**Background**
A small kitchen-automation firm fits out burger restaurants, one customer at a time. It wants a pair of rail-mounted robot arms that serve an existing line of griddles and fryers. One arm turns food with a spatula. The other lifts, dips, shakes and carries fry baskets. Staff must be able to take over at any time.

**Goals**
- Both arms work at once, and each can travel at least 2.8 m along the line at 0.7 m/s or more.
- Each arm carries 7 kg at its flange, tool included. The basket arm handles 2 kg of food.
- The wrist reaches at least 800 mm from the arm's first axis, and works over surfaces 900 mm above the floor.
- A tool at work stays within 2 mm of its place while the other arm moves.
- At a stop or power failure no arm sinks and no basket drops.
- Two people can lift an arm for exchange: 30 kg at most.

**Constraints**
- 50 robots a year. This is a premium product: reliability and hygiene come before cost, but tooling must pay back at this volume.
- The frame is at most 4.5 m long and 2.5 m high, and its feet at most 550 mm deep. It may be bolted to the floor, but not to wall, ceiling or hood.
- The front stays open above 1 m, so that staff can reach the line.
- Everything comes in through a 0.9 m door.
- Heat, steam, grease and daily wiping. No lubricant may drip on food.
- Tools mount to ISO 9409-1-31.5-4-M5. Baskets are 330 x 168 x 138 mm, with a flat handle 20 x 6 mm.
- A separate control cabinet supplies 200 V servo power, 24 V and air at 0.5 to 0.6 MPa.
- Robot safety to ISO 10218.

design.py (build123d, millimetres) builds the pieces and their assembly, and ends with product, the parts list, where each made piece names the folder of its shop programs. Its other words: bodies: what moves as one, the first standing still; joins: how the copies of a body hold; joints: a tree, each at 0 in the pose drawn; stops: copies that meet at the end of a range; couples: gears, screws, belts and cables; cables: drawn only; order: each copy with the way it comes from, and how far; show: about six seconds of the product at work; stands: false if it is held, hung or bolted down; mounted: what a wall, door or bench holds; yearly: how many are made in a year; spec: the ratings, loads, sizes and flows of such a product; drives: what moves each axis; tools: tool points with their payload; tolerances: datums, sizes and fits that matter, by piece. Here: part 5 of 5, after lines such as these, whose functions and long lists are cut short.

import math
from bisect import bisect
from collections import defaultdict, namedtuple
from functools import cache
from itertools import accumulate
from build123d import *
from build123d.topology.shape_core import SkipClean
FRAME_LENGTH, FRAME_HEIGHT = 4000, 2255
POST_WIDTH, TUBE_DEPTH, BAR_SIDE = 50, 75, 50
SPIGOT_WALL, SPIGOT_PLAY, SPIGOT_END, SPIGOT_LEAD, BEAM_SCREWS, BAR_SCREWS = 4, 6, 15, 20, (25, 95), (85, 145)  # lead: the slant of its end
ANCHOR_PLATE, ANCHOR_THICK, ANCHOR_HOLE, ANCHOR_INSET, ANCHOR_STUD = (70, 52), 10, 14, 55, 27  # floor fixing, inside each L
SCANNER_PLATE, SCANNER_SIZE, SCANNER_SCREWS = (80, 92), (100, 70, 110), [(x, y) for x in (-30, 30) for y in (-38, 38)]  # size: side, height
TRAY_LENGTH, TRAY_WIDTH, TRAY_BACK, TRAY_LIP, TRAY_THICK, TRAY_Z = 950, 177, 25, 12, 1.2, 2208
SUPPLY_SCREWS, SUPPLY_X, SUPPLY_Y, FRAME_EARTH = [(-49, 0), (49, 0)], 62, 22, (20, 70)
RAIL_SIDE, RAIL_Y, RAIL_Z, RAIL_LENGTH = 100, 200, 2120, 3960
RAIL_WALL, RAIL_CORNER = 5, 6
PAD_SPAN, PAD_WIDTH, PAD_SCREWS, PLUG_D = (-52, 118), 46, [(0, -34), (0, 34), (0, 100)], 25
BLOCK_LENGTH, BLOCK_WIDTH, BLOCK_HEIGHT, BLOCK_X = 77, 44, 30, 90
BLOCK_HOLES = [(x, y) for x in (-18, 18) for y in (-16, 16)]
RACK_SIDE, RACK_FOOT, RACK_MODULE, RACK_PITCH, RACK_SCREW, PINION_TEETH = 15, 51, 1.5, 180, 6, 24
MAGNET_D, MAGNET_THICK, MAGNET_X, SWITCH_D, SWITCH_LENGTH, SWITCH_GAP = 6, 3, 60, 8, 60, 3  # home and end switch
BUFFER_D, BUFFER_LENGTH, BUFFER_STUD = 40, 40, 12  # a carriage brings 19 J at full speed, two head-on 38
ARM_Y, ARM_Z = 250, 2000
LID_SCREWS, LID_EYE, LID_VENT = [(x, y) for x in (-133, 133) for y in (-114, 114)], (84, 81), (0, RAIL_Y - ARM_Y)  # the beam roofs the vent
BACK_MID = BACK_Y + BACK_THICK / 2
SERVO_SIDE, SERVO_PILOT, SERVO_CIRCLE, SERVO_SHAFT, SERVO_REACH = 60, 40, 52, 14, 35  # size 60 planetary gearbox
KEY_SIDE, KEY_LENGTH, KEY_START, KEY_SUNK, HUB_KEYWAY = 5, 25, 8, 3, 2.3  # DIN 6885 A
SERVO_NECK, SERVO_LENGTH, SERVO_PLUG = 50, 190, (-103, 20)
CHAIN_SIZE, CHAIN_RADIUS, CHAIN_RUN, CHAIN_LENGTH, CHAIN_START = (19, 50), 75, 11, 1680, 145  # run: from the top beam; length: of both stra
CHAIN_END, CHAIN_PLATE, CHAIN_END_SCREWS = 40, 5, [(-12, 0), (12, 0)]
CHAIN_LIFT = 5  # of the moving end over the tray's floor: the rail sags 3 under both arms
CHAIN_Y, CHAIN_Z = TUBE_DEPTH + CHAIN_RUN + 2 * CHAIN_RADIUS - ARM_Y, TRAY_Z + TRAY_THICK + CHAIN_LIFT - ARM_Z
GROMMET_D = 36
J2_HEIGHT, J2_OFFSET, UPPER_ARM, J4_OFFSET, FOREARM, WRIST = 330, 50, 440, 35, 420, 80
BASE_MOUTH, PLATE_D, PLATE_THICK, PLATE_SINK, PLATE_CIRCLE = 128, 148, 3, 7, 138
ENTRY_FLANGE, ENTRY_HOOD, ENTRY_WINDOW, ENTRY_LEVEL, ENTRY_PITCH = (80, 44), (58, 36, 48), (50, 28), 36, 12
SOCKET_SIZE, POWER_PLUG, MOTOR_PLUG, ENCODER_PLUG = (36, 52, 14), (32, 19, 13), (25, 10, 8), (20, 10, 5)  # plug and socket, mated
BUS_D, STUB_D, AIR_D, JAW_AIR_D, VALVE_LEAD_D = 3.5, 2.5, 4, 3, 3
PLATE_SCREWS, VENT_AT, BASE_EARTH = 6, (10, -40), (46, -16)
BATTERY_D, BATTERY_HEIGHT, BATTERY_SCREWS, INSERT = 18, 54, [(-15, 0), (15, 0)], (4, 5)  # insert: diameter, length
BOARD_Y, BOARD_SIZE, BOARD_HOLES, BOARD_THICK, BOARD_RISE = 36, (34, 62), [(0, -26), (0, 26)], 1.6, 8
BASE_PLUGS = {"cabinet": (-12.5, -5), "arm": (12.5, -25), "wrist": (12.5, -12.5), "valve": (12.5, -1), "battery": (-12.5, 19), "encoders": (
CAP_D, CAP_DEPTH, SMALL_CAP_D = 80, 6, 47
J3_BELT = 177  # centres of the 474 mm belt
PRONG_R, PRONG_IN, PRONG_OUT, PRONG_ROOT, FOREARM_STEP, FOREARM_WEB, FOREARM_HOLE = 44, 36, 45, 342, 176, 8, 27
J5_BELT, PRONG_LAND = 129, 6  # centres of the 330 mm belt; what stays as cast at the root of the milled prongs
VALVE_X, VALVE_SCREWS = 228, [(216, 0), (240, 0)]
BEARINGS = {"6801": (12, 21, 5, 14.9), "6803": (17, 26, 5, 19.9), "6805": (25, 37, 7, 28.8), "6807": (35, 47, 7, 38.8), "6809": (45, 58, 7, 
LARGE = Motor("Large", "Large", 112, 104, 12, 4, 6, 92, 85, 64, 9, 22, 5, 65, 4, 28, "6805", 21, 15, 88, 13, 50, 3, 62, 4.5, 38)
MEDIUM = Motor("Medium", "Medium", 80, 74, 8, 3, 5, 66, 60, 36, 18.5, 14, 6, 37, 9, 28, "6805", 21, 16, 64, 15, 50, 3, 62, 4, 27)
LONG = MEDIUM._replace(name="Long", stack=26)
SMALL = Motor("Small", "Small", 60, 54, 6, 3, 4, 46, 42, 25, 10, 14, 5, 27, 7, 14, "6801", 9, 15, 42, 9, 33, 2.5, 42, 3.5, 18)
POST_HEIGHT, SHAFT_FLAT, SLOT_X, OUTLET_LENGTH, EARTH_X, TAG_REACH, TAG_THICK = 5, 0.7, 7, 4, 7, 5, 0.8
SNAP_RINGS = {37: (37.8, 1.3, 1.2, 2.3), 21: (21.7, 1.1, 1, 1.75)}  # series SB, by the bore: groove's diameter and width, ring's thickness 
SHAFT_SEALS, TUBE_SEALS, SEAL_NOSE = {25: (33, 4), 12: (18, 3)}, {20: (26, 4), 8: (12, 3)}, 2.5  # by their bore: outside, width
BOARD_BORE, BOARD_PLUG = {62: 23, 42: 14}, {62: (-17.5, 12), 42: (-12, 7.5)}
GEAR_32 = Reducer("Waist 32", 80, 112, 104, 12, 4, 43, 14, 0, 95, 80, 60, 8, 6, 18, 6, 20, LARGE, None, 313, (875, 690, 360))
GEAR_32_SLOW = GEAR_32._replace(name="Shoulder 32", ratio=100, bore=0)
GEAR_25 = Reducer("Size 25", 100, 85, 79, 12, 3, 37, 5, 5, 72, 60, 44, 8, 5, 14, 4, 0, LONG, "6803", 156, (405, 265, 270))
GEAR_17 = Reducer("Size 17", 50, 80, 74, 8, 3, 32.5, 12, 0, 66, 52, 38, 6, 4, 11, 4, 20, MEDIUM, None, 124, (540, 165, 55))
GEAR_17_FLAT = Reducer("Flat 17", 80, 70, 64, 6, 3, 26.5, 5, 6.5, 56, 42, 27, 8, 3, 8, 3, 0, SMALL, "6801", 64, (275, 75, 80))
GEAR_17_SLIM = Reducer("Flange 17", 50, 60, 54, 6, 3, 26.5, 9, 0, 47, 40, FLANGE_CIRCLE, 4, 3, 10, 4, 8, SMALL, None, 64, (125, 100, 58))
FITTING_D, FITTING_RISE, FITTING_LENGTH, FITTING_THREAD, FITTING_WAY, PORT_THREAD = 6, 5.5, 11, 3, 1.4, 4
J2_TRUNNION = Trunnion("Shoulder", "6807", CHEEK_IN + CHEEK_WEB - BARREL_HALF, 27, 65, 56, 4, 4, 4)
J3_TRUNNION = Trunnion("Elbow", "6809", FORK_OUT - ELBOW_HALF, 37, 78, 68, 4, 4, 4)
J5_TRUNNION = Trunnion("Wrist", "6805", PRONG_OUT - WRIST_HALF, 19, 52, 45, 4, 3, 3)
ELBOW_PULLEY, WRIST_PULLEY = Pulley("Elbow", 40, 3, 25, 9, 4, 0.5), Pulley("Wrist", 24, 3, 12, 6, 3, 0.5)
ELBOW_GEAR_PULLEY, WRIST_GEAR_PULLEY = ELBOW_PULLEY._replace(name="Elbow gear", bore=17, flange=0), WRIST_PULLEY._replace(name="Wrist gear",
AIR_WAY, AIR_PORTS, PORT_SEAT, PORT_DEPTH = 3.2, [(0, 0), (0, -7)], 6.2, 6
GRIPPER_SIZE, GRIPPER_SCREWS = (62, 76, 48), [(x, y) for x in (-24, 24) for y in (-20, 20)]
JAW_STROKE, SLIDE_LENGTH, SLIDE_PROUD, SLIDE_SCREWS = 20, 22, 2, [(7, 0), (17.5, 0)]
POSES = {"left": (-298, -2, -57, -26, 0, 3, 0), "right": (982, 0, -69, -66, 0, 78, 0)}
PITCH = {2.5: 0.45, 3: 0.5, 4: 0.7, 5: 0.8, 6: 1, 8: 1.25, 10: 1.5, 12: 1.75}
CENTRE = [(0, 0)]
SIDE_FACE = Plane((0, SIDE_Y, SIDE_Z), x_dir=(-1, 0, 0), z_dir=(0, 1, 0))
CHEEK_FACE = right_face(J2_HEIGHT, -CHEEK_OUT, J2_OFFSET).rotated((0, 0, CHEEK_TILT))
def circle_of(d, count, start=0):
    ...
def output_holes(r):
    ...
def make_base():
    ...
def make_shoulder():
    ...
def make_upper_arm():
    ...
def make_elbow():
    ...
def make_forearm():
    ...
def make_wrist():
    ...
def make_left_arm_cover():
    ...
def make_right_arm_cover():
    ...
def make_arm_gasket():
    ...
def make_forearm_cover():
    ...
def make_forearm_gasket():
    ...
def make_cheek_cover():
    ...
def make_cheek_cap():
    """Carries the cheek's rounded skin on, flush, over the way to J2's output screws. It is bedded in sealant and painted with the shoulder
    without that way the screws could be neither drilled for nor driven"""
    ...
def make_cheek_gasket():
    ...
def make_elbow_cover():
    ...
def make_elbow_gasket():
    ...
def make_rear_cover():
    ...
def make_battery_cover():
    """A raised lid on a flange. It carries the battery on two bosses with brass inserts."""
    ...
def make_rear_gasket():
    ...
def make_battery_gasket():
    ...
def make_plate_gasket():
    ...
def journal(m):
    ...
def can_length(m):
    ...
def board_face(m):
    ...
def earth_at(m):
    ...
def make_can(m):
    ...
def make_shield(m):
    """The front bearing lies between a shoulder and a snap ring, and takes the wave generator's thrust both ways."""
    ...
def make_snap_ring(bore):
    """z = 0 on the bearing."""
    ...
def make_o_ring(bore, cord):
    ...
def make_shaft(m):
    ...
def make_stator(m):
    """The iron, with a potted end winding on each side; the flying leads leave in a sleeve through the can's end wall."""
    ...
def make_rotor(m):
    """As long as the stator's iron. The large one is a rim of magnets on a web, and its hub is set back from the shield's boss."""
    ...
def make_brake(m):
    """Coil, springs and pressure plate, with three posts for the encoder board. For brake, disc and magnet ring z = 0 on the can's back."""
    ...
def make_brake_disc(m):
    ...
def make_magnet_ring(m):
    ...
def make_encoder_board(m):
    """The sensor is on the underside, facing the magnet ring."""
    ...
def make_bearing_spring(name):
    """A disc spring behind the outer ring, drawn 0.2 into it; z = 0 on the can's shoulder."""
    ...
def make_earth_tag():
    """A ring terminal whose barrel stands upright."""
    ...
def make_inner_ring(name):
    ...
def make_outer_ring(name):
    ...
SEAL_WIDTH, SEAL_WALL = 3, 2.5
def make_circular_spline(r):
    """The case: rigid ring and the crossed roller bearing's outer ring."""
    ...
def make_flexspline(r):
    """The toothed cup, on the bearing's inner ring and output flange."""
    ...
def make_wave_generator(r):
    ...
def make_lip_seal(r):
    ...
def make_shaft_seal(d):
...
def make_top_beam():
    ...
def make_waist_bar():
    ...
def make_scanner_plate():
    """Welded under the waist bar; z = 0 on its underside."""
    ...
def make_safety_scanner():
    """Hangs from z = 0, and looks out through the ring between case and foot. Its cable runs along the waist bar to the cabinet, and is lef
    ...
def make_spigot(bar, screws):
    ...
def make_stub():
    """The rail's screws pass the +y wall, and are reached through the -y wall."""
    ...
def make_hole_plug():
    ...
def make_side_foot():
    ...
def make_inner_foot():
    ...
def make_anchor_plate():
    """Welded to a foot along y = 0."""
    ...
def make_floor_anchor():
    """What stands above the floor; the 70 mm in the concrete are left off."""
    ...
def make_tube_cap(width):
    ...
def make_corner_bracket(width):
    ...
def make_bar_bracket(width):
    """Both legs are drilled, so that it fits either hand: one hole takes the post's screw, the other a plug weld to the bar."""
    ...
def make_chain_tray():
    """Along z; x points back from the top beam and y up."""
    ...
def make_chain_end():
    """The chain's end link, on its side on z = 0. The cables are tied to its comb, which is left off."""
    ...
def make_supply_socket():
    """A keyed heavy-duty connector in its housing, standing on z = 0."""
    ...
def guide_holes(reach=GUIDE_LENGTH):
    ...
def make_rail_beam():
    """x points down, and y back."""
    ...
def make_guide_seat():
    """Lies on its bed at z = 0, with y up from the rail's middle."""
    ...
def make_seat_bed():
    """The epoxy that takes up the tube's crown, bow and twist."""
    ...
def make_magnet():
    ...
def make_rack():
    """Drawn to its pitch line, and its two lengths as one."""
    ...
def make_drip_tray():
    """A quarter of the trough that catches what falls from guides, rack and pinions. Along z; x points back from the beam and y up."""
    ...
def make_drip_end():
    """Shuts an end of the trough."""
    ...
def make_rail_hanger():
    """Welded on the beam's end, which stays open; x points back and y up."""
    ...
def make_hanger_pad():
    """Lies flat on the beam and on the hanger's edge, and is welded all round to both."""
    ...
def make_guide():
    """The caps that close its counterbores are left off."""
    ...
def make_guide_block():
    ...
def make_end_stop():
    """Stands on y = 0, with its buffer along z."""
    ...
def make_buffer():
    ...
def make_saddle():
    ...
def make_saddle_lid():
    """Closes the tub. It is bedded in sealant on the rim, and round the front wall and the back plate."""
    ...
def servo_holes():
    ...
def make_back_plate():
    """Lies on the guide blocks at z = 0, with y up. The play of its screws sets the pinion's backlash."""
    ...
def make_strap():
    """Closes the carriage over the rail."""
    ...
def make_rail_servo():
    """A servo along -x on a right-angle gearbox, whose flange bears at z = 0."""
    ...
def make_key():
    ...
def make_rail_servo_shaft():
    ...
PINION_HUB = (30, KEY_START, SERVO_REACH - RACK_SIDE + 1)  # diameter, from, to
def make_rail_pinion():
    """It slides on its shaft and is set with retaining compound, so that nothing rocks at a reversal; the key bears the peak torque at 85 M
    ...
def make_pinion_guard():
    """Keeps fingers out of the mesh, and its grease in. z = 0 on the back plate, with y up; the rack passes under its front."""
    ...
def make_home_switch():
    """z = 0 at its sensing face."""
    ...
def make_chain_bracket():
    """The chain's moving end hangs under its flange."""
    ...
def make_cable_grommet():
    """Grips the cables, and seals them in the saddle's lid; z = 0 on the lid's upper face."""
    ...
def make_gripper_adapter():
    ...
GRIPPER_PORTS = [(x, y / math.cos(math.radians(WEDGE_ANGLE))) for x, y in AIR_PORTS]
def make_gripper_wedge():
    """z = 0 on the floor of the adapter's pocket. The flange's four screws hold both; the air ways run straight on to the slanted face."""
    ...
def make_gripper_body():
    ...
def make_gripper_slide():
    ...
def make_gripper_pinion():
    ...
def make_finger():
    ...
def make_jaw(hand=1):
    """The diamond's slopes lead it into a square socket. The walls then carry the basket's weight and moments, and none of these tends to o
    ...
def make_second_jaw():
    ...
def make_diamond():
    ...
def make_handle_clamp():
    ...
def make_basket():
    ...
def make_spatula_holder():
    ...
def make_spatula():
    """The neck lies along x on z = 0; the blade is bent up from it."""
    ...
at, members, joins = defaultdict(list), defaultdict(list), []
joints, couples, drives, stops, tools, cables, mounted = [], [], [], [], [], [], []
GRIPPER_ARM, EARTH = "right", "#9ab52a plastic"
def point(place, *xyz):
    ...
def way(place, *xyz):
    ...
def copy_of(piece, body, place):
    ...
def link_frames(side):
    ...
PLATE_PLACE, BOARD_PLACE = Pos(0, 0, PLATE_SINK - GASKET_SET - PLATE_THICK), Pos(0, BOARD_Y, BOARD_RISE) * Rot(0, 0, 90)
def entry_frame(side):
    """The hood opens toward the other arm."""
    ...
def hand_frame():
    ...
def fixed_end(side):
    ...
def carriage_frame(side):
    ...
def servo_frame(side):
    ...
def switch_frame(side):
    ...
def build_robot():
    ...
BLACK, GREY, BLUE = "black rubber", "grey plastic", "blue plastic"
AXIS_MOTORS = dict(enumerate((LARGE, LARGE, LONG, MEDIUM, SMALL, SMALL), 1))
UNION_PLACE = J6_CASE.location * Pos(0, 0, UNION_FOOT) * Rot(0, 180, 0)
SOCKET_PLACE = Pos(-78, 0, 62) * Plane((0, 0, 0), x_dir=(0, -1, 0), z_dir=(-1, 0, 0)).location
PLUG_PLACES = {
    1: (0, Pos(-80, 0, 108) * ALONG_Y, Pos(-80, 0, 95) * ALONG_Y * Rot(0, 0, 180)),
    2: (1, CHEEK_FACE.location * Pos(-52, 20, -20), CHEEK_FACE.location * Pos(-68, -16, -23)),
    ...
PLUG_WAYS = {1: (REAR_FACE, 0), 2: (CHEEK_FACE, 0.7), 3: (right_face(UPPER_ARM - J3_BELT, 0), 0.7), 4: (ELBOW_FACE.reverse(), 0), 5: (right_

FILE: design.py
def lay(d, finish, corners_on):
    """A cable through (body, point) corners, rounded to a little over three diameters."""
    points = [Vector(p) for _, p in corners_on]
    ways = [(b - a).normalized() for a, b in zip(points, points[1:])]
    through = [(corners_on[0][0], points[0], ways[0])]
    for (body_name, _), corner, before, after in zip(corners_on[1:], points[1:], ways, ways[1:]):
        reach = 3.15 * d * math.tan(math.radians(before.get_angle(after)) / 2)
        through += [(body_name, corner - before * reach, before), (body_name, corner + after * reach, after)] if reach > 0.5 else [(body_name, corner, (before + after).normalized())]
    through.append((corners_on[-1][0], points[-1], ways[-1]))
    cables.append({"d": d, "finish": finish, "through": [[body_name, [round(v, 2) for v in p], [round(v, 4) for v in w]] for body_name, p, w in through]})


def lay_bridge(d, finish, body, place, start, end, height):
    """A short lead that leaves one point along z, crosses over at that height, and comes down on another."""
    lay(d, finish, [(body, point(place, *p)) for p in (start, (*start[:2], height), (*end[:2], height), end)])


def lay_motor_leads(m, body, place):
    """Out of the motor's sleeve: the brake's pair, and the earth core to its tag on the can."""
    outlet, back, (x, y) = -can_length(m) - OUTLET_LENGTH, -can_length(m) - m.brake_length, earth_at(m)[0]
    lay_bridge(1.2, "red plastic", body, place, (-1, -m.lead_r, outlet), (-10, 3 - m.lead_r, back), back - 4)
    lay_bridge(m.lead / 3.5, EARTH, body, place, (1, -m.lead_r, outlet), (x + TAG_REACH, y, outlet), outlet - 4.5)


def lay_harness(arm, side, frames, bodies, motors, terminal):
    cheek = CHEEK_FACE.location
    barrel, elbow = frames[2].inverse() * frames[1] * cheek, frames[3].inverse() * frames[2]

    def on(link, *points, within=Location()):
        return [(bodies[link], point(frames[link] * within, *p)) for p in points]

    def ends(link, place, size, end, lead, y=0):
        """The two corners by which a line comes to a plug's end (-1), or leaves it (1)."""
        return on(link, *[(end * (size[0] / 2 + x), y, 0) for x in (0, lead)][::end], within=place)

    def plug_in(piece, link, place, opening, share):
        names, mouth, (x, y, _) = [copy_of(piece, bodies[link], frames[link] * place)], frames[link] * opening.location, opening.to_local_coords(place.position)
        if share:
            arm.step(names, mouth, (-x, -y, 0), share, then=way(mouth, 0, 0, 55))
        else:
            arm.step(names, mouth, 1, 30)

    def stretches(k):
        """From one axis's plugs to the next. k: the line's place in the bundle, which is round (a, b) in the bores and flat (c, h) between them."""
        (a, b), c, h = [(0, 0), *circle_of(10.4, 7)][k], 4.6 * (k % 4 - 1.5), 4.4 * (k // 4 - 0.5)
        return [
            on(0, (a, b, 38)) + on(1, (200 + b, a, b), (200 + b, a, b - 79)) + on(1, (-102, c, h - 25), within=cheek),
            on(1, (-38, c, h - 13), (a, b, h - 12), within=cheek) + on(2, (a, b, h - 61), within=barrel) + on(2, (60, c, -47 - h), (130, c + 22, -38 - h), (190, c, -42 - h)),
            on(2, (262, c, -48 - h), (284, c, h - 92), (UPPER_ARM + a, b, h - 92)) + on(3, (UPPER_ARM + a, b, h - 28), within=elbow),
            on(3, (-29, c / 2 - 20, h - 25), (h - 43, a - J4_OFFSET, b)) + on(4, (150, a, b), (185, a, b - 16)),
            on(4, (290, c / 2, h - 32), (308, c / 2, -56)),
        ]

    def route(k, first, last):
        return [corner for stretch in stretches(k)[first:last] for corner in stretch]

    def board_plug(name, height, pole=0):
        x, y = BASE_PLUGS[name]
        return on(0, *[(x, y + pole, z) for z in (BOARD_THICK + 6, height)], within=PLATE_PLACE * Pos(0, 0, PLATE_THICK) * BOARD_PLACE)

    def from_hood(name, x=0):
        """The trunk's jackets end in the hood's grommets."""
        x += TRUNK[name][1] * ENTRY_PITCH
        return on(0, (x, ENTRY_WINDOW[1] / 2, ENTRY_LEVEL), (x, -2, ENTRY_LEVEL), (0.7 * x, -2, -16), within=frames[0].inverse() * entry_frame(side))

    def to_wrist(b, a, y):
        """Under the forearm's right cover and through J5's trunnion; a, y: the place in its bore."""
        outside = frames[4].inverse() * frames[5]
        return on(4, (392, b, -58)) + on(4, (a, y, -59), within=outside)

    # In the base: from the hood to the harness socket and the board
    arm.step([copy_of("Harness socket", bodies[0], frames[0] * SOCKET_PLACE)], frames[0], (-1, 0, 0), 40)
    socket = lambda end, y: ends(0, SOCKET_PLACE, SOCKET_SIZE, end, 22, y)
    for k, (name, x) in enumerate((name, x) for name in ("small motors", "large motors") for x in (-2.3, 2.3)):
        lay(4.5, BLACK, from_hood(name, x) + on(0, (-44, 38, 48 + 6 * k)) + socket(-1, 4 - 7 * k))
    lay(BUS_D, GREY, from_hood("signal") + on(0, (-6, -4, 38)) + board_plug("cabinet", 24)[::-1])
    for k, name in enumerate(("arm", "wrist")):
        lay(2.5, "red plastic", board_plug(name, 26 + 4 * k) + socket(-1, 19 - 4 * k))
    for x, finish in ((-1, "red plastic"), (1, "black plastic")):
        lay(1.2, finish, on(0, (3 * x, -BATTERY_HEIGHT / 2, -7), (3 * x, -BATTERY_HEIGHT / 2 - 8, -14), within=SIDE_FACE.location) + on(0, (24 - x, 40, 52)) + board_plug("battery", 26, x)[::-1])
    lay(2.5, EARTH, socket(1, 19) + on(0, (-30, -40, 18), (10, BASE_EARTH[1], PLATE_SINK + 1.2)) + [(bodies[0], terminal)])

    # The ways of the flying leads, after they leave motor and encoder board
    flying = {
        1: (24, on(0, (-60, 36, 72)), 12, on(0, (-58, -30, 62))),
        2: (22, on(2, (2, 7, -61), within=barrel) + on(1, (2, 7, -14), within=cheek), 0, on(2, (5, -6, -61), within=barrel) + on(1, (5, -6, -14), within=cheek)),
        3: (45.5, [], 9, []),
        4: (25, on(3, (-17, 7, 29)), 10, on(3, (-24, -30, 28))),
        5: (32, [], 14, []),
        6: (11.5, to_wrist(-6, -5.5, 0)[::-1], 9, on(5, (-16, 17, -14), (1, 2, -27)) + to_wrist(6, 1, 2)[::-1]),
    }
    bus = board_plug("encoders", 50)
    for k, m in AXIS_MOTORS.items():
        (link, motor_plug, encoder_plug), (lead, lead_way, stub, stub_way) = PLUG_PLACES[k], flying[k]
        plug_in("Encoder plug", link, encoder_plug, *PLUG_WAYS[k])
        piece, size = ("Power plug", POWER_PLUG) if m is LARGE else ("Motor plug", MOTOR_PLUG)
        plug_in(piece, link, motor_plug, *PLUG_WAYS[k])
        holder, (x, y) = (0, 2, 2, 3, 4, 5)[k - 1], BOARD_PLUG[m.board]
        motor, outlet, board = frames[holder].inverse() * motors[k], -can_length(m) - OUTLET_LENGTH, board_face(m) - BOARD_THICK - 4.2
        start = socket(1, 6 * k - 24) + on(0, (-36, -40, 38 + k)) * (k > 1)
        lay(m.lead, BLACK, start + route(k - 2, 0, k - 1) + ends(link, motor_plug, size, -1, 17))
        lay(m.lead, BLACK, on(holder, *[(0, -m.lead_r, outlet - z) for z in (0, lead)], within=motor) + lead_way + ends(link, motor_plug, size, 1, 17 if lead_way else 1)[::-1])
        lay(STUB_D, GREY, on(holder, *[(-x, y, board - z) for z in sorted({0, stub})], within=motor) + stub_way + ends(link, encoder_plug, ENCODER_PLUG, 1, 12, -2.5)[::-1])
        lay(BUS_D, GREY, bus + ends(link, encoder_plug, ENCODER_PLUG, -1, 14))
        onward = on(3, (-44, -J4_OFFSET - 3, 24)) + route(5, 3, 4)[1:] if k == 4 else route(5, k - 1, k)
        bus = ends(link, encoder_plug, ENCODER_PLUG, 1, 14, 2) + onward

    if side == GRIPPER_ARM:
        port = lambda x, lead: on(4, *[(VALVE_X + x, 0, PRONG_OUT - 29 - z) for z in (lead, 0)])
        lay(AIR_D, BLUE, from_hood("air") + route(6, 0, 4) + port(-20, 26))
        lay(VALVE_LEAD_D, BLACK, board_plug("valve", 20) + route(7, 0, 4) + port(-8, 30))
        for x, b, face in zip((8, 20), (-1, 1), PORT_FACES):
            elbow_end = on(5, *[(FITTING_LENGTH + lead, 0, FITTING_RISE) for lead in (7.5, 0)], within=UNION_PLACE * face.location)
            lay(JAW_AIR_D, BLUE, port(x, 22)[::-1] + on(4, (305, 2 * b, -56)) + to_wrist(2 * b, -4.7, 4.5 * b) + on(5, (-4.7, 4.5 * b, -23)) + elbow_end)


def lay_trunk(side):
    """The energy chain lies on its side in the tray. From its moving end the cables run down through the saddle's lid to the hood, and to the rail's servo."""
    inward, body, C = (1 if side == "left" else -1), f"{side} carriage", carriage_frame(side)
    on = lambda place, *points: [(body, point(place, *p)) for p in points]
    (thick, height), near, far, half = CHAIN_SIZE, TUBE_DEPTH + CHAIN_RUN, ARM_Y + CHAIN_Y, CHAIN_END / 2
    start, end = -inward * (CHAIN_START + half), POSES[side][0] - inward * half
    bend = (start + end - inward * CHAIN_LENGTH) / 2
    for share in (0, 0.5, 1):
        z = TRAY_Z + TRAY_THICK + thick / 2 + share * (height - thick)
        runs = [("frame", start, near, 0, -1), ("frame", bend, near, 0, -1), (body, bend, far, 0, 1), (body, end, far, CHAIN_LIFT, 1)]
        cables.append({"d": thick, "finish": "black plastic", "through": [[name, [x, y, round(z + lift, 2)], [inward * heading, 0, 0]] for name, x, y, lift, heading in runs]})

    def from_socket(d, finish, level, across=0):
        lay(d, finish, [("frame", point(fixed_end(-inward), inward * x, (1 if x > half else 0) - across, level * (0.85 if x > half else 1))) for x in (CHAIN_START - SUPPLY_X - 42, half, 0)])

    (x, y), entry, crossing = LID_EYE, entry_frame(side), CHAIN_Z + 20
    for name, (d, k, (across, level), (u, v)) in TRUNK.items():
        u, v, finish = inward * BUNDLE * u, BUNDLE * v, BLUE if name == "air" else BLACK
        out = on(C, (0, CHAIN_Y + across, CHAIN_Z + level), (inward * half, CHAIN_Y + across, CHAIN_Z + level))
        down = on(C, (inward * (x - u), CHAIN_Y, crossing + v), (inward * (x - u), y + v, crossing + v), (inward * (x - u), y + v, ENTRY_LEVEL - 3))
        if name != "air" or side == GRIPPER_ARM:
            from_socket(d, finish, level, across)
            lay(d, finish, out + down + on(entry, (k * ENTRY_PITCH, x - u, ENTRY_LEVEL), (k * ENTRY_PITCH, ENTRY_WINDOW[1] / 2, ENTRY_LEVEL)))
    (d, level), servo = SERVO_CABLE, servo_frame(side) * Pos(*SERVO_PLUG, 6 - SERVO_NECK)
    from_socket(d, BLACK, level)
    round_bracket = on(C, (0, CHAIN_Y, CHAIN_Z + level), (52 * inward, CHAIN_Y, CHAIN_Z + level)) + on(C, (-52, BACK_MID + 4, CHAIN_Z + level)) * (inward < 0)
    lay(d, BLACK, round_bracket + on(servo, (0, 0, 40), (0, 0, 0)))
    lay(3, BLACK, on(switch_frame(side), (0, 0, SWITCH_LENGTH), (0, 0, SWITCH_LENGTH + 14)) + on(servo, (0, -50, -3), (0, -8, -3)))


def air_flows():
    """From each of the union's elbows to its port in the gripper."""
    union, hand = link_frames(GRIPPER_ARM)[-2] * UNION_PLACE, hand_frame()
    return [{"of": "air", "bar": 6, "in": point(union * face.location, 0, 0, 1), "out": point(hand, *port, PORT_DEPTH / 2), "open": {}, "bore": 1.2} for face, port in zip(PORT_FACES[::-1], GRIPPER_PORTS)]


order = build_robot()


# ---------------------------------------------------------------- the pieces
PAINT, BRUSHED, DARK = "#d2d1ce paint", "stainless steel", "#26282a paint"
CAST, ALUMINIUM, STAINLESS = "aluminium A356", "aluminium 6061-T6", "stainless steel 304"
GEARS = (GEAR_32, GEAR_32_SLOW, GEAR_25, GEAR_17, GEAR_17_FLAT, GEAR_17_SLIM)
pieces = {}


def made(names, material, finish, **more):
    for name in names.split(", "):
        pieces[name] = {"folder": name.lower().replace(" ", "_"), "material": material, "finish": finish, **more}


def bought(name, what, material, finish, grams, **more):
    pieces[name] = {"bought": what, "material": material, "finish": finish, "grams": grams, **more}


def threads(size, z0, z1, holes, male=False):
    return [{"male": male, "d": size, "pitch": PITCH[size], "from": [x, y, z0], "to": [x, y, z1]} for x, y in holes]


made("Post, Top beam, Waist bar, Beam spigot, Bar spigot, Stub, Side foot, Inner foot, Wide cap, Narrow cap, Wide bracket, Narrow bracket, Beam bracket, Bar bracket, Anchor plate", STAINLESS, BRUSHED)
made("Chain tray, Drip tray, Drip tray end, Chain bracket, Handle clamp, Scanner plate", STAINLESS, BRUSHED)
made("Spatula", "stainless spring steel 301", BRUSHED)
made("Rail beam, Rail hanger, Hanger pad", "mild steel S235", DARK)
made("Saddle, Base, Shoulder, Upper arm, Elbow, Forearm, Wrist", CAST, PAINT)  # the foundry treats them to T6: their threads bear grade 12.9 screws
made("Guide seat, End stop, Back plate, Strap, Shoulder trunnion, Elbow trunnion, Wrist trunnion, Air union", ALUMINIUM, "aluminium")
made("Gripper adapter, Spatula holder", ALUMINIUM, "#b4bcc6 anodised aluminium")
made("Gripper wedge, Finger, Jaw, Second jaw", ALUMINIUM, "#4a4b4e anodised aluminium")
made("Diamond", ALUMINIUM, "#8f9194 anodised aluminium")
made("Tool flange", "stainless steel 303", BRUSHED)
made("Saddle lid, Rear cover", "aluminium 5052-H32", PAINT)
made("Connector plate", "aluminium 5052-H32", "aluminium")
made("Left arm cover, Right arm cover, Forearm cover, Elbow cover, Cheek cover, Cheek cap, Battery cover", "PA12", PAINT)
made("Pinion guard", "PA12", "black plastic")
made("Arm gasket, Forearm gasket, Elbow gasket, Cheek gasket, Battery gasket", "foam", "grey rubber")
made("Rear gasket, Plate gasket", "rubber NBR", "grey rubber")
made("Guard tube 20, Guard tube 8, Air tube", STAINLESS, BRUSHED)
made("Encoder board 62, Encoder board 42, Base board", "FR4", "green plastic")
for m, rating, grams in ((LARGE, "660 W 2.1 Nm, to 5000 rpm", (480, 230)), (LONG, "400 W 1.27 Nm, to 6000 rpm", (330, 65)), (MEDIUM, "200 W 0.64 Nm, to 6000 rpm", (205, 37)), (SMALL, "100 W 0.32 Nm, to 8500 rpm", (95, 32))):
    motor = f"frameless servo motor {m.stator} x {m.stack + 2 * m.coil} over its end windings, stack {m.stack}, 200 V {rating}"
    made(f"{m.name} can", ALUMINIUM, "aluminium")
    made(f"{m.name} shaft", "steel C45", "steel")
    bought(f"{m.name} stator", motor, "copper", "copper", grams[0])
    bought(f"{m.name} rotor", motor, "steel", "blackened steel", grams[1])
for m, holds, grams in ((LARGE, 2.8, (390, 38)), (MEDIUM, 1.3, (220, 30)), (SMALL, 0.25, (60, 10))):
    brake = f"spring-applied brake {m.brake} x {m.brake_length}, 24 V, {holds} Nm"
    made(f"{m.frame} shield", ALUMINIUM, "aluminium")
    bought(f"{m.frame} brake", brake, "steel", "zinc steel", grams[0])
    bought(f"{m.frame} brake disc", brake, "steel", "blackened steel", grams[1])
    bought(f"{m.frame} magnet ring", f"encoder magnet ring {journal(m)} x {BOARD_BORE[m.board] + 10}", "steel", "blackened steel", 5)
for bore, grams in zip(SNAP_RINGS, (2.3, 0.8)):
    bought(f"Snap ring {bore}", f"snap ring (circlip) SB {bore} for a bore", "spring steel", "blackened steel", grams, flexible=True)
for r in GEARS:
    what = f"strain wave reducer size {r.name[-2:]}, {r.ratio}:1, {r.d} x {r.length:g}, with crossed roller bearing for {r.tilt} Nm of tilt"
    bought(f"{r.name} circular spline", what, "steel", "blackened steel", r.grams[0])
    bought(f"{r.name} flexspline", what, "steel", "steel", r.grams[1], threads=threads(r.out_screw, 0, 1 - r.out_length, output_holes(r)))
    bought(f"{r.name} wave generator", what, "steel", "steel", r.grams[2])
    bought(f"{r.name} lip seal", f"lip seal {r.out} x {r.out + 2 * SEAL_WALL:g} x {SEAL_WIDTH} FKM", "rubber FKM", "brown rubber", 4)
    if r.bore:
        bought(f"{r.name} tube seal", what, "rubber FKM", "brown rubber", 1)
for d, (outside, width) in SHAFT_SEALS.items():
    bought(f"Shaft seal {d}", f"lip seal {d} x {outside} x {width} FKM", "rubber FKM", "brown rubber", 2)
for name, grams in ((LARGE.bearing, 1.5), (SMALL.bearing, 0.6)):
    bought(f"Bearing spring {name}", f"slotted disc spring washer for preloading a {name} bearing", "spring steel", "blackened steel", grams, flexible=True)
for name, (bore, outside, width, _) in BEARINGS.items():
    for ring, grams in (("Inner", 0.35 * bore), ("Outer", 0.6 * bore)):
        pieces[f"{ring} ring {name}"] = {"bought": f"BEARING {name}"} if bore <= 25 else {"bought": f"sealed ball bearing {name}, {bore} x {outside} x {width}", "material": "steel", "finish": "steel", "grams": round(grams)}
for p, grams in ((ELBOW_PULLEY, 17), (ELBOW_GEAR_PULLEY, 21), (WRIST_PULLEY, 7), (WRIST_GEAR_PULLEY, 6)):
    set_thread = {"male": False, "d": p.screw, "pitch": PITCH[p.screw], "from": [0, pulley_d(p) / 2, 0], "to": [0, p.bore / 2, 0]}
    bought(f"{p.name} pulley", f"timing pulley HTD {p.pitch}M, {p.teeth} teeth, bore {p.bore} with a flat", "aluminium", "aluminium", grams, threads=[set_thread])
for name, what, grams in (("Elbow", "474-3M-9", 10), ("Wrist", "330-3M-6", 5)):
    bought(f"{name} belt", f"timing belt HTD {what}", "rubber CR", "black rubber", grams)
for t in (J2_TRUNNION, J3_TRUNNION, J5_TRUNNION):
    bought(f"{t.name} cable bush", f"flanged cable bush grommet for a {t.bore} mm bore", "TPE", "black rubber", 3)
bought("Tube bush", "cable bush grommet for the end of a 20 mm tube", "TPE", "black rubber", 1)
bought("Cable grommet", f"split strain relief grommet for a {GROMMET_D} mm hole", "rubber EPDM", "black rubber", 12)
for d in (CAP_D, SMALL_CAP_D):
    bought(f"Sealing cap {d}", f"end cap seal {d} x {CAP_DEPTH}, rubber on steel, painted with the arm", "rubber NBR", PAINT, d // 2)
GUIDE, RACK_SET = "profile rail guide size 20 with four sealed blocks, plated, in food-grade grease", f"rack module {RACK_MODULE} with two pinions of {PINION_TEETH} teeth, hardened and plated, in food-grade grease"
SERVO = "AC servo motor 200 V 400 W 1.27 Nm with brake and absolute encoder, on a right-angle planetary gearbox 7:1"
GRIPPER = f"pneumatic cylinder, parallel gripper with rack and pinion, 2 x {JAW_STROKE} stroke, 250 N, spring closed, with ports in its base for hose-free connection"
bought("Guide", GUIDE, "steel", "steel", 8300)
bought("Guide block", GUIDE, "steel", "steel", 300, threads=threads(5, BLOCK_HEIGHT, BLOCK_HEIGHT - 7, BLOCK_HOLES))
bought("Seat bed", "pourable epoxy chocking resin", "epoxy resin", "grey plastic", 950)
bought("Rack", RACK_SET, "steel", "steel", 5900)
bought("Rail pinion", RACK_SET, "steel", "steel", 140, threads=[{"male": False, "d": 5, "pitch": PITCH[5], "from": [0, PINION_HUB[0] / 2, sum(PINION_HUB[1:]) / 2], "to": [0, SERVO_SHAFT / 2 + HUB_KEYWAY, sum(PINION_HUB[1:]) / 2]}])
bought("Rail servo", SERVO, "aluminium", "black paint", 3200, threads=threads(5, 0, -10, servo_holes()))
bought("Rail servo shaft", SERVO, "steel", "steel", 215)
bought("Parallel key", f"parallel key DIN 6885 A {KEY_SIDE} x {KEY_SIDE} x {KEY_LENGTH}", "steel", "steel", 5)
bought("Home switch", "magnetic proximity switch M8 x 1, 24 V, with lead", STAINLESS, BRUSHED, 25, threads=[{"male": True, "d": SWITCH_D, "pitch": 1, "from": [0, 0, 0], "to": [0, 0, SWITCH_LENGTH]}])
bought("Switch nut", "thin lock nut M8 x 1", STAINLESS, BRUSHED, 3, threads=[{"male": False, "d": SWITCH_D, "pitch": 1, "from": [0, 0, 0], "to": [0, 0, 4]}])
bought("Buffer", f"polyurethane buffer {BUFFER_D} x {BUFFER_LENGTH}, 50 J, with M8 stud", "TPU", "black plastic", 60, threads=threads(8, 0, -BUFFER_STUD, CENTRE, True))
bought("Hole plug", f"barbed plug for a hole of {PLUG_D} mm", "TPE", "grey rubber", 2)
bought("Safety scanner", "safety laser scanner 24 V, protective field to 5.5 m over 275 degrees, IP65", "aluminium", "black paint", 1200, threads=threads(5, 0, -10, SCANNER_SCREWS))
bought("Floor anchor", "wedge anchor M12 x 100, stainless", STAINLESS, BRUSHED, 25, threads=threads(12, ANCHOR_STUD, 0, CENTRE, True))
bought("Ring terminal", "crimp ring terminal M4", "copper", "zinc steel", 1)
bought("Earth tag", "crimp ring terminal M3, bent upright", "copper", "zinc steel", 0.4)
bought("Vent", "one-way breather vent M3", "brass", "brass", 2, threads=threads(3, 0, -PLATE_THICK, CENTRE, True))
bought("Supply socket", "heavy-duty modular connector, power, signal and air", "aluminium", "grey paint", 220)

bought("Chain end", "end link with strain relief and M4 bushes, of an energy chain {} x {}, R {}".format(*CHAIN_SIZE, CHAIN_RADIUS), "PA6-GF30", "black plastic", 20, threads=threads(4, 0, CHAIN_PLATE, CHAIN_END_SCREWS) + threads(4, CHAIN_SIZE[1], CHAIN_SIZE[1] - CHAIN_PLATE, CHAIN_END_SCREWS))
bought("Cable entry", "angled cable entry hood with split grommets and gasket, IP65", "PA6-GF30", "black plastic", 70)
bought("Harness socket", "keyed and latched hybrid plug and socket, 600 V: 8 poles of 20 A, and 24 poles of 8 A", "PA6", "black plastic", 32)
bought("Power plug", "keyed and latched plug and socket, 6 poles at 5.7 mm pitch, 600 V 20 A", "PA6", "black plastic", 11)
bought("Motor plug", "keyed and latched plug and socket, 6 poles at 3 mm pitch, 600 V 8 A", "PA6", "black plastic", 4)
bought("Encoder plug", "keyed and latched plug and socket, 5 poles at 1.5 mm pitch", "PA6", "white plastic", 1)
bought("Air elbow", f"swivelling push-in elbow fitting M3 for {JAW_AIR_D} mm hose, with sealing ring", "brass", "nickel", 2, threads=threads(3, 0, -FITTING_THREAD, CENTRE, True))
bought("Battery", "encoder backup battery 3.6 V 2.7 Ah in its holder, with lead and plug", "PA6", "black plastic", 30)
bought("Valve", "5/2 double solenoid valve 24 V 0.35 W, detented, with push-in fittings and silencer", "aluminium", "aluminium", 45, threads=threads(3, 0, -8, [(x - VALVE_X, y) for x, y in VALVE_SCREWS]))
bought("Standoff", "hexagon spacer M3 x 8", "brass", "brass", 1, threads=threads(3, 0, BOARD_RISE, CENTRE))
bought("Gripper body", GRIPPER, "aluminium", "#4a4b4e anodised aluminium", 520)
bought("Gripper slide", GRIPPER, "steel", "blackened steel", 70, threads=threads(5, GRIPPER_SIZE[2] + SLIDE_PROUD, GRIPPER_SIZE[2] - 8, SLIDE_SCREWS))
bought("Gripper pinion", GRIPPER, "steel", "steel", 8)
bought("Basket", "wire mesh fry basket 330 x 168 x 138 with handle and hook", "steel", "nickel", 800, prop=True)
bought("Washer M8", "thick clamping washer DIN 6340, 8.4 x 23 x 4", STAINLESS, BRUSHED, 11)
pieces.update({f"Nut M{size}": {"bought": f"ISO4032 M{size}"} for size in (4, 12)})
pieces.update({"Washer M12": {"bought": "ISO7089 M12"}, "Insert M3x5": {"bought": "INSERT M3x5"}, "Home magnet": {"bought": f"MAGNET {MAGNET_D}x{MAGNET_THICK}"}})
# Every thread is set with a sealing thread locker. The reducers' screws are grade 12.9, those in the open stainless. The O-rings are FKM.
for kind, standard in (("Screw", "ISO4762"), ("Button screw", "ISO7380"), ("Set screw", "ISO4026"), ("Dowel", "ISO2338"), ("O-ring", "ORING")):
    pieces.update({name: {"bought": standard + name.removeprefix(kind)} for name in at if name.startswith(kind + " ") and name[-1].isdigit()})
bought("Dowel 6x16", "pull-out dowel pin ISO 8735, 6 x 16, tapped M4", "steel", "steel", 3)
bought("Diamond pin 6x16", "diamond locating pin 6 x 16, hardened, tapped M3", "steel", "steel", 3)


def copies(name, piece):
    return [place * piece for place in at[name]]


SHOW = [
    {"move": {"left rail": -250, "left J2": 8, "left J3": -14, "left J5": 6, "right J2": 14, "right J3": 22, "right J5": -8}, "seconds": 1.2},
    {"move": {"left J2": 4, "left J3": -24, "left J4": 40, "left J6": 140, "right J2": 0, "right J3": 6, "right J5": -6}, "seconds": 1},
    {"move": {"left J1": 30, "right J5": -20, "right J4": 12}, "seconds": 0.3},
    {"move": {"left J1": 40, "right J5": 2, "right J4": -12}, "seconds": 0.3},
    {"move": {"left rail": -1200, "left J1": 0, "left J4": 0, "left J6": 0, "right rail": -1650, "right J1": -35, "right J4": 0, "right J5": -6, "right J6": 35}, "seconds": 2.2},
    {"move": {"left J2": 0, "left J3": 0, "left J5": 0, "right J2": 10, "right J3": 16, "right J5": -6}, "seconds": 0.8},
    {"move": {"jaw": JAW_STROKE}, "seconds": 0.3},
    {"move": {"basket": 45}, "seconds": 0.3},
]

if __name__ == "__main__":
    assembly = Compound(
        children=[
            *copies("Post", make_post()),  # Post
            *copies("Narrow cap", make_tube_cap(POST_WIDTH)),  # Narrow cap
            *copies("Stub", make_stub()),  # Stub
            *copies("Side foot", make_side_foot()),  # Side foot
            *copies("Inner foot", make_inner_foot()),  # Inner foot
            *copies("Wide cap", make_tube_cap(TUBE_DEPTH)),  # Wide cap
            *copies("Beam spigot", make_spigot(TOP_BEAM, BEAM_SCREWS)),  # Beam spigot
            *copies("Bar spigot", make_spigot(WAIST_BAR, BAR_SCREWS)),  # Bar spigot
            *copies("Anchor plate", make_anchor_plate()),  # Anchor plate
            *copies("Wide bracket", make_corner_bracket(TUBE_DEPTH)),  # Wide bracket
            *copies("Narrow bracket", make_corner_bracket(POST_WIDTH)),  # Narrow bracket
            *copies("Beam bracket", make_bar_bracket(TUBE_DEPTH)),  # Beam bracket
            *copies("Bar bracket", make_bar_bracket(BAR_SIDE)),  # Bar bracket
            *copies("Top beam", make_top_beam()),  # Top beam
            *copies("Chain tray", make_chain_tray()),  # Chain tray
            *copies("Waist bar", make_waist_bar()),  # Waist bar
            *copies("Scanner plate", make_scanner_plate()),  # Scanner plate
            *copies("Safety scanner", make_safety_scanner()),  # Safety scanner
            *copies("Floor anchor", make_floor_anchor()),  # Floor anchor
            *copies("Washer M12", make_washer(12)),  # Washer M12
            *copies("Nut M12", make_nut(12)),  # Nut M12
            *copies("Supply socket", make_supply_socket()),  # Supply socket
            *copies("Chain end", make_chain_end()),  # Chain end
            *copies("Nut M4", make_nut(4)),  # Nut M4
            *copies("Ring terminal", make_ring_terminal()),  # Ring terminal
            *copies("Rail beam", make_rail_beam()),  # Rail beam
            *copies("Rail hanger", make_rail_hanger()),  # Rail hanger
            *copies("Hanger pad", make_hanger_pad()),  # Hanger pad
            *copies("Seat bed", make_seat_bed()),  # Seat bed
            *copies("Guide seat", make_guide_seat()),  # Guide seat
            *copies("Home magnet", make_magnet()),  # Home magnet
            *copies("Drip tray", make_drip_tray()),  # Drip tray
            *copies("Drip tray end", make_drip_end()),  # Drip tray end
            *copies("Rack", make_rack()),  # Rack
            *copies("Guide", make_guide()),  # Guide
            *copies("Guide block", make_guide_block()),  # Guide block
            *copies("End stop", make_end_stop()),  # End stop
            *copies("Buffer", make_buffer()),  # Buffer
            *copies("Rail servo", make_rail_servo()),  # Rail servo
            *copies("Rail servo shaft", make_rail_servo_shaft()),  # Rail servo shaft
            *copies("Parallel key", make_key()),  # Parallel key
            *copies("Rail pinion", make_rail_pinion()),  # Rail pinion
            *copies("Back plate", make_back_plate()),  # Back plate
            *copies("Pinion guard", make_pinion_guard()),  # Pinion guard
            *copies("Home switch", make_home_switch()),  # Home switch
            *copies("Switch nut", make_nut(SWITCH_D)),  # Switch nut
            *copies("Saddle", make_saddle()),  # Saddle
            *copies("Saddle lid", make_saddle_lid()),  # Saddle lid
            *copies("Cable grommet", make_cable_grommet()),  # Cable grommet
            *copies("Strap", make_strap()),  # Strap
            *copies("Washer M8", make_washer(8)),  # Washer M8
            *copies("Hole plug", make_hole_plug()),  # Hole plug
            *copies("Chain bracket", make_chain_bracket()),  # Chain bracket
            *copies("Base", make_base()),  # Base
            *copies("Large can", make_can(LARGE)),  # Large can
            *copies("Bearing spring 6805", make_bearing_spring("6805")),  # Bearing spring 6805
            *copies("Inner ring 6805", make_inner_ring("6805")),  # Inner ring 6805
            *copies("Outer ring 6805", make_outer_ring("6805")),  # Outer ring 6805
            *copies("Large stator", make_stator(LARGE)),  # Large stator
            *copies("Large shaft", make_shaft(LARGE)),  # Large shaft
            *copies("Large rotor", make_rotor(LARGE)),  # Large rotor
            *copies("Large shield", make_shield(LARGE)),  # Large shield
            *copies("Snap ring 37", make_snap_ring(37)),  # Snap ring 37
            *copies("Shaft seal 25", make_shaft_seal(25)),  # Shaft seal 25
            *copies("Earth tag", make_earth_tag()),  # Earth tag
            *copies("Large brake", make_brake(LARGE)),  # Large brake
            *copies("Large brake disc", make_brake_disc(LARGE)),  # Large brake disc
            *copies("Large magnet ring", make_magnet_ring(LARGE)),  # Large magnet ring
            *copies("Encoder board 62", make_encoder_board(MEDIUM)),  # Encoder board 62
            *copies("Waist 32 circular spline", make_circular_spline(GEAR_32)),  # Waist 32 circular spline
            *copies("Waist 32 flexspline", make_flexspline(GEAR_32)),  # Waist 32 flexspline
            *copies("Waist 32 wave generator", make_wave_generator(GEAR_32)),  # Waist 32 wave generator
            *copies("Waist 32 tube seal", make_tube_seal(GEAR_32)),  # Waist 32 tube seal
            *copies("Waist 32 lip seal", make_lip_seal(GEAR_32)),  # Waist 32 lip seal
            *copies("Guard tube 20", make_guard_tube(20)),  # Guard tube 20
            *copies("Tube bush", make_tube_bush()),  # Tube bush
            *copies("Connector plate", make_connector_plate()),  # Connector plate
            *copies("Standoff", make_standoff()),  # Standoff
            *copies("Base board", make_base_board()),  # Base board
            *copies("Vent", make_vent()),  # Vent
            *copies("Cable entry", make_cable_entry()),  # Cable entry
            *copies("Plate gasket", make_plate_gasket()),  # Plate gasket
            *copies("Shoulder", make_shoulder()),  # Shoulder
            *copies("Sealing cap 80", make_sealing_cap(CAP_D)),  # Sealing cap 80
            *copies("Cheek cap", make_cheek_cap()),  # Cheek cap
            *copies("Upper arm", make_upper_arm()),  # Upper arm
            *copies("Shoulder 32 circular spline", make_circular_spline(GEAR_32_SLOW)),  # Shoulder 32 circular spline
            *copies("Shoulder 32 flexspline", make_flexspline(GEAR_32_SLOW)),  # Shoulder 32 flexspline
            *copies("Shoulder 32 wave generator", make_wave_generator(GEAR_32_SLOW)),  # Shoulder 32 wave generator
            *copies("Shoulder 32 lip seal", make_lip_seal(GEAR_32_SLOW)),  # Shoulder 32 lip seal
            *copies("Inner ring 6807", make_inner_ring("6807")),  # Inner ring 6807
            *copies("Outer ring 6807", make_outer_ring("6807")),  # Outer ring 6807
            *copies("Shoulder trunnion", make_trunnion(J2_TRUNNION)),  # Shoulder trunnion
            *copies("Shoulder cable bush", make_cable_bush(J2_TRUNNION)),  # Shoulder cable bush
            *copies("Elbow", make_elbow()),  # Elbow
            *copies("Size 25 circular spline", make_circular_spline(GEAR_25)),  # Size 25 circular spline
            *copies("Size 25 flexspline", make_flexspline(GEAR_25)),  # Size 25 flexspline
            *copies("Size 25 wave generator", make_wave_generator(GEAR_25)),  # Size 25 wave generator
            *copies("Inner ring 6803", make_inner_ring("6803")),  # Inner ring 6803
            *copies("Outer ring 6803", make_outer_ring("6803")),  # Outer ring 6803
            *copies("Size 25 lip seal", make_lip_seal(GEAR_25)),  # Size 25 lip seal
            *copies("Inner ring 6809", make_inner_ring("6809")),  # Inner ring 6809
            *copies("Outer ring 6809", make_outer_ring("6809")),  # Outer ring 6809
            *copies("Elbow trunnion", make_trunnion(J3_TRUNNION)),  # Elbow trunnion
            *copies("Elbow cable bush", make_cable_bush(J3_TRUNNION)),  # Elbow cable bush
            *copies("Medium can", make_can(MEDIUM)),  # Medium can
            *copies("Medium stator", make_stator(MEDIUM)),  # Medium stator
            *copies("Medium shaft", make_shaft(MEDIUM)),  # Medium shaft
            *copies("Medium rotor", make_rotor(MEDIUM)),  # Medium rotor
            *copies("Long can", make_can(LONG)),  # Long can
            *copies("Long stator", make_stator(LONG)),  # Long stator
            *copies("Long shaft", make_shaft(LONG)),  # Long shaft
            *copies("Long rotor", make_rotor(LONG)),  # Long rotor
            *copies("Medium shield", make_shield(MEDIUM)),  # Medium shield
            *copies("Medium brake", make_brake(MEDIUM)),  # Medium brake
            *copies("Medium brake disc", make_brake_disc(MEDIUM)),  # Medium brake disc
            *copies("Medium magnet ring", make_magnet_ring(MEDIUM)),  # Medium magnet ring
            *copies("Elbow pulley", make_pulley(ELBOW_PULLEY)),  # Elbow pulley
            *copies("Elbow gear pulley", make_pulley(ELBOW_GEAR_PULLEY)),  # Elbow gear pulley
            *copies("Elbow belt", make_belt(ELBOW_PULLEY, J3_BELT)),  # Elbow belt
            *copies("Size 17 circular spline", make_circular_spline(GEAR_17)),  # Size 17 circular spline
            *copies("Size 17 flexspline", make_flexspline(GEAR_17)),  # Size 17 flexspline
            *copies("Size 17 wave generator", make_wave_generator(GEAR_17)),  # Size 17 wave generator
            *copies("Size 17 tube seal", make_tube_seal(GEAR_17)),  # Size 17 tube seal
            *copies("Size 17 lip seal", make_lip_seal(GEAR_17)),  # Size 17 lip seal
            *copies("Forearm", make_forearm()),  # Forearm
            *copies("Sealing cap 47", make_sealing_cap(SMALL_CAP_D)),  # Sealing cap 47
            *copies("Wrist", make_wrist()),  # Wrist
            *copies("Flat 17 circular spline", make_circular_spline(GEAR_17_FLAT)),  # Flat 17 circular spline
            *copies("Flat 17 flexspline", make_flexspline(GEAR_17_FLAT)),  # Flat 17 flexspline
            *copies("Flat 17 wave generator", make_wave_generator(GEAR_17_FLAT)),  # Flat 17 wave generator
            *copies("Inner ring 6801", make_inner_ring("6801")),  # Inner ring 6801
            *copies("Outer ring 6801", make_outer_ring("6801")),  # Outer ring 6801
            *copies("Flat 17 lip seal", make_lip_seal(GEAR_17_FLAT)),  # Flat 17 lip seal
            *copies("Wrist trunnion", make_trunnion(J5_TRUNNION)),  # Wrist trunnion
            *copies("Wrist cable bush", make_cable_bush(J5_TRUNNION)),  # Wrist cable bush
            *copies("Small can", make_can(SMALL)),  # Small can
            *copies("Bearing spring 6801", make_bearing_spring("6801")),  # Bearing spring 6801
            *copies("Small stator", make_stator(SMALL)),  # Small stator
            *copies("Small shaft", make_shaft(SMALL)),  # Small shaft
            *copies("Small rotor", make_rotor(SMALL)),  # Small rotor
            *copies("Small shield", make_shield(SMALL)),  # Small shield
            *copies("Snap ring 21", make_snap_ring(21)),  # Snap ring 21
            *copies("Shaft seal 12", make_shaft_seal(12)),  # Shaft seal 12
            *copies("Small brake", make_brake(SMALL)),  # Small brake
            *copies("Small brake disc", make_brake_disc(SMALL)),  # Small brake disc
            *copies("Small magnet ring", make_magnet_ring(SMALL)),  # Small magnet ring
            *copies("Encoder board 42", make_encoder_board(SMALL)),  # Encoder board 42
            *copies("Wrist pulley", make_pulley(WRIST_PULLEY)),  # Wrist pulley
            *copies("Wrist gear pulley", make_pulley(WRIST_GEAR_PULLEY)),  # Wrist gear pulley
            *copies("Wrist belt", make_belt(WRIST_PULLEY, J5_BELT)),  # Wrist belt
            *copies("Flange 17 circular spline", make_circular_spline(GEAR_17_SLIM)),  # Flange 17 circular spline
            *copies("Flange 17 flexspline", make_flexspline(GEAR_17_SLIM)),  # Flange 17 flexspline
            *copies("Flange 17 wave generator", make_wave_generator(GEAR_17_SLIM)),  # Flange 17 wave generator
            *copies("Flange 17 tube seal", make_tube_seal(GEAR_17_SLIM)),  # Flange 17 tube seal
            *copies("Flange 17 lip seal", make_lip_seal(GEAR_17_SLIM)),  # Flange 17 lip seal
            *copies("Guard tube 8", make_guard_tube(8)),  # Guard tube 8
            *copies("Tool flange", make_tool_flange()),  # Tool flange
            *copies("Harness socket", make_plug(SOCKET_SIZE)),  # Harness socket
            *copies("Encoder plug", make_plug(ENCODER_PLUG)),  # Encoder plug
            *copies("Motor plug", make_plug(MOTOR_PLUG)),  # Motor plug
            *copies("Power plug", make_plug(POWER_PLUG)),  # Power plug
            *copies("Rear gasket", make_rear_gasket()),  # Rear gasket
            *copies("Rear cover", make_rear_cover()),  # Rear cover
            *copies("Battery gasket", make_battery_gasket()),  # Battery gasket
            *copies("Battery cover", make_battery_cover()),  # Battery cover
            *copies("Insert M3x5", make_insert()),  # Insert M3x5
            *copies("Battery", make_battery()),  # Battery
            *copies("Cheek gasket", make_cheek_gasket()),  # Cheek gasket
            *copies("Cheek cover", make_cheek_cover()),  # Cheek cover
            *copies("Arm gasket", make_arm_gasket()),  # Arm gasket
            *copies("Left arm cover", make_left_arm_cover()),  # Left arm cover
            *copies("Right arm cover", make_right_arm_cover()),  # Right arm cover
            *copies("Elbow gasket", make_elbow_gasket()),  # Elbow gasket
            *copies("Elbow cover", make_elbow_cover()),  # Elbow cover
            *copies("Forearm gasket", make_forearm_gasket()),  # Forearm gasket
            *copies("Forearm cover", make_forearm_cover()),  # Forearm cover
            *copies("Valve", make_valve()),  # Valve
            *copies("Air union", make_air_union()),  # Air union
            *copies("Air elbow", make_air_elbow()),  # Air elbow
            *copies("Air tube", make_air_tube()),  # Air tube
            *copies("Spatula holder", make_spatula_holder()),  # Spatula holder
            *copies("Spatula", make_spatula()),  # Spatula
            *copies("Gripper adapter", make_gripper_adapter()),  # Gripper adapter
            *copies("Gripper wedge", make_gripper_wedge()),  # Gripper wedge
            *copies("Gripper body", make_gripper_body()),  # Gripper body
            *copies("Gripper pinion", make_gripper_pinion()),  # Gripper pinion
            *copies("Gripper slide", make_gripper_slide()),  # Gripper slide
            *copies("Finger", make_finger()),  # Finger
            *copies("Jaw", make_jaw()),  # Jaw
            *copies("Second jaw", make_second_jaw()),  # Second jaw
            *copies("Basket", make_basket()),  # Basket
            *copies("Diamond", make_diamond()),  # Diamond
            *copies("Handle clamp", make_handle_clamp()),  # Handle clamp
            *copies("O-ring 4x1", make_o_ring(4, 1)),  # O-ring 4x1
            *copies("O-ring 7.5x1.5", make_o_ring(7.5, 1.5)),  # O-ring 7.5x1.5
            *copies("O-ring 45x1", make_o_ring(45, 1)),  # O-ring 45x1
            *copies("O-ring 63x1", make_o_ring(63, 1)),  # O-ring 63x1
            *copies("O-ring 88x1", make_o_ring(88, 1)),  # O-ring 88x1
            *copies("Button screw M3x5", make_button_screw(3, 5)),  # Button screw M3x5
            *copies("Button screw M3x6", make_button_screw(3, 6)),  # Button screw M3x6
            *copies("Button screw M4x6", make_button_screw(4, 6)),  # Button screw M4x6
            *copies("Button screw M4x8", make_button_screw(4, 8)),  # Button screw M4x8
            *copies("Button screw M4x10", make_button_screw(4, 10)),  # Button screw M4x10
            *copies("Button screw M8x10", make_button_screw(8, 10)),  # Button screw M8x10
            *copies("Dowel 3x10", make_dowel(3, 10)),  # Dowel 3x10
            *copies("Dowel 4x14", make_dowel(4, 14)),  # Dowel 4x14
            *copies("Dowel 5x12", make_dowel(5, 12)),  # Dowel 5x12
            *copies("Dowel 6x16", make_dowel(6, 16, pull=4)),  # Dowel 6x16
            *copies("Diamond pin 6x16", make_diamond_pin(6, 16, pull=3)),  # Diamond pin 6x16
            *copies("Dowel 8x24", make_dowel(8, 24)),  # Dowel 8x24
            *copies("Screw M2.5x20", make_screw(2.5, 20)),  # Screw M2.5x20
            *copies("Screw M2.5x25", make_screw(2.5, 25)),  # Screw M2.5x25
            *copies("Screw M3x5", make_screw(3, 5)),  # Screw M3x5
            *copies("Screw M3x8", make_screw(3, 8)),  # Screw M3x8
            *copies("Screw M3x10", make_screw(3, 10)),  # Screw M3x10
            *copies("Screw M3x12", make_screw(3, 12)),  # Screw M3x12
            *copies("Screw M3x20", make_screw(3, 20)),  # Screw M3x20
            *copies("Screw M3x25", make_screw(3, 25)),  # Screw M3x25
            *copies("Screw M3x30", make_screw(3, 30)),  # Screw M3x30
            *copies("Screw M4x10", make_screw(4, 10)),  # Screw M4x10
            *copies("Screw M4x12", make_screw(4, 12)),  # Screw M4x12
            *copies("Screw M4x16", make_screw(4, 16)),  # Screw M4x16
            *copies("Screw M4x30", make_screw(4, 30)),  # Screw M4x30
            *copies("Screw M5x12", make_screw(5, 12)),  # Screw M5x12
            *copies("Screw M5x14", make_screw(5, 14)),  # Screw M5x14
            *copies("Screw M5x16", make_screw(5, 16)),  # Screw M5x16
            *copies("Screw M5x20", make_screw(5, 20)),  # Screw M5x20
            *copies("Screw M5x25", make_screw(5, 25)),  # Screw M5x25
            *copies("Screw M5x30", make_screw(5, 30)),  # Screw M5x30
            *copies("Screw M5x40", make_screw(5, 40)),  # Screw M5x40
            *copies("Screw M5x45", make_screw(5, 45)),  # Screw M5x45
            *copies("Screw M6x10", make_screw(6, 10)),  # Screw M6x10
            *copies("Screw M6x16", make_screw(6, 16)),  # Screw M6x16
            *copies("Screw M6x20", make_screw(6, 20)),  # Screw M6x20
            *copies("Screw M8x18", make_screw(8, 18)),  # Screw M8x18
            *copies("Screw M8x25", make_screw(8, 25)),  # Screw M8x25
            *copies("Screw M10x35", make_screw(10, 35)),  # Screw M10x35
            *copies("Set screw M3x4", make_set_screw(3, 4)),  # Set screw M3x4
            *copies("Set screw M4x5", make_set_screw(4, 5)),  # Set screw M4x5
            *copies("Set screw M4x8", make_set_screw(4, 8)),  # Set screw M4x8
            *copies("Set screw M5x6", make_set_screw(5, 6)),  # Set screw M5x6
            *copies("Set screw M10x16", make_set_screw(10, 16)),  # Set screw M10x16
        ]
    )

# Supply, for each arm, from the control cabinet (left out, with the mains fuses and the stop buttons) to its supply socket behind the top beam:
#   servo bus: 200 V three-phase from one amplifier an axis. The motors' rated (and own peak) currents are J1, J2 4.5 A (14), J3 and rail 2.6 A (8),
#   J4 1.5 A (4.5), J5, J6 0.9 A (2.7). Each amplifier is limited to its gear's peak torque: J1 8.2 A, J2 7.1, J3 3.2, J4 2.3, J5 1.5, J6 1.9, rail 7.5.
#   J1 and J2 pass poles of 20 A, the others poles of 8 A, so that every plug also bears its motor's own peak
#   earth: to a screw of its own on the frame and in each base, and by a core as thick as the phases to a tag on each motor's can
#   24 V 3 A: brakes and valve, fused and switched on the base board, each brake by a signal of its own. The stop relay cuts the amplifiers' torque, this rail
#   and those signals: the brakes' coils empty into a 48 V clamp and all fall in, and the valve, which has a coil for each way, stays as it stands,
#   so that the jaws keep their load
#   5 V 0.5 A: the six encoder boards, on one RS-485 bus that is terminated in its last plug; the 3.6 V battery keeps their turn counters,
#   through a fuse, a resistor and two diodes in a row
#   air 0.5 MPa, right arm only: to the valve in the forearm, and from it through the air union, J6's two tubes, the adapter and the wedge to the gripper,
# The energy chain carries two screened power cables (7 cores of 0.75 mm2 for J1, J2 and earth; 13 of 0.34 for the rest), a signal cable (14 of 0.25), the air tube,
# and the rail servo's hybrid cable, which also serves the home switch. From the harness socket one sleeve an axis runs to that motor's plug: three phases and earth
# (0.5 mm2 for the large motors, 0.34 for the medium, 0.2 for the small) and the brake's pair, all insulated for 600 V. The encoder bus (5 cores, screened) and
# the valve's lead are cables of their own. These lines fill 36% of J1's guard tube, 22% of J4's, and less of the trunnions.
# J1 has a stop. The controller limits the other axes, keeps the carriages apart, and narrows J4 and J5 where a folded arm would meet itself.
# The free-standing frame sways at 3 to 4 Hz: the controller shapes all ramps against that, and while one arm's tool is at work it gives the other carriage
# a full second to reach 0.7 m/s, or to stop. The safety scanner under the waist bar opens the stop relay of both arms.
product = {
    "name": "Kitchen robot on a rail, with two inverted six-axis arms",
    "yearly": 50,
    "pieces": pieces,
    "bodies": members,
    "joins": joins,
    "joints": joints,
    "stops": stops,
    "couples": couples,
    "drives": drives,
    "tools": tools,
    "cables": cables,
    "order": order,
    "show": SHOW,
    "stands": False,
    "mounted": mounted,
    # One jig as long as the beam places the guides' threads, so that all of a guide's screws go in.
    "tolerances": {"Rail beam": {"features": [{"at": [-z, (RAIL_SIDE - RAIL_WALL) / 2, RAIL_LENGTH / 2 + x], "position": 0.6} for x, z in guide_holes()]}},
    "spec": {"grams": 250000, "size": [FRAME_LENGTH, None, FRAME_HEIGHT], "flows": air_flows()},
}
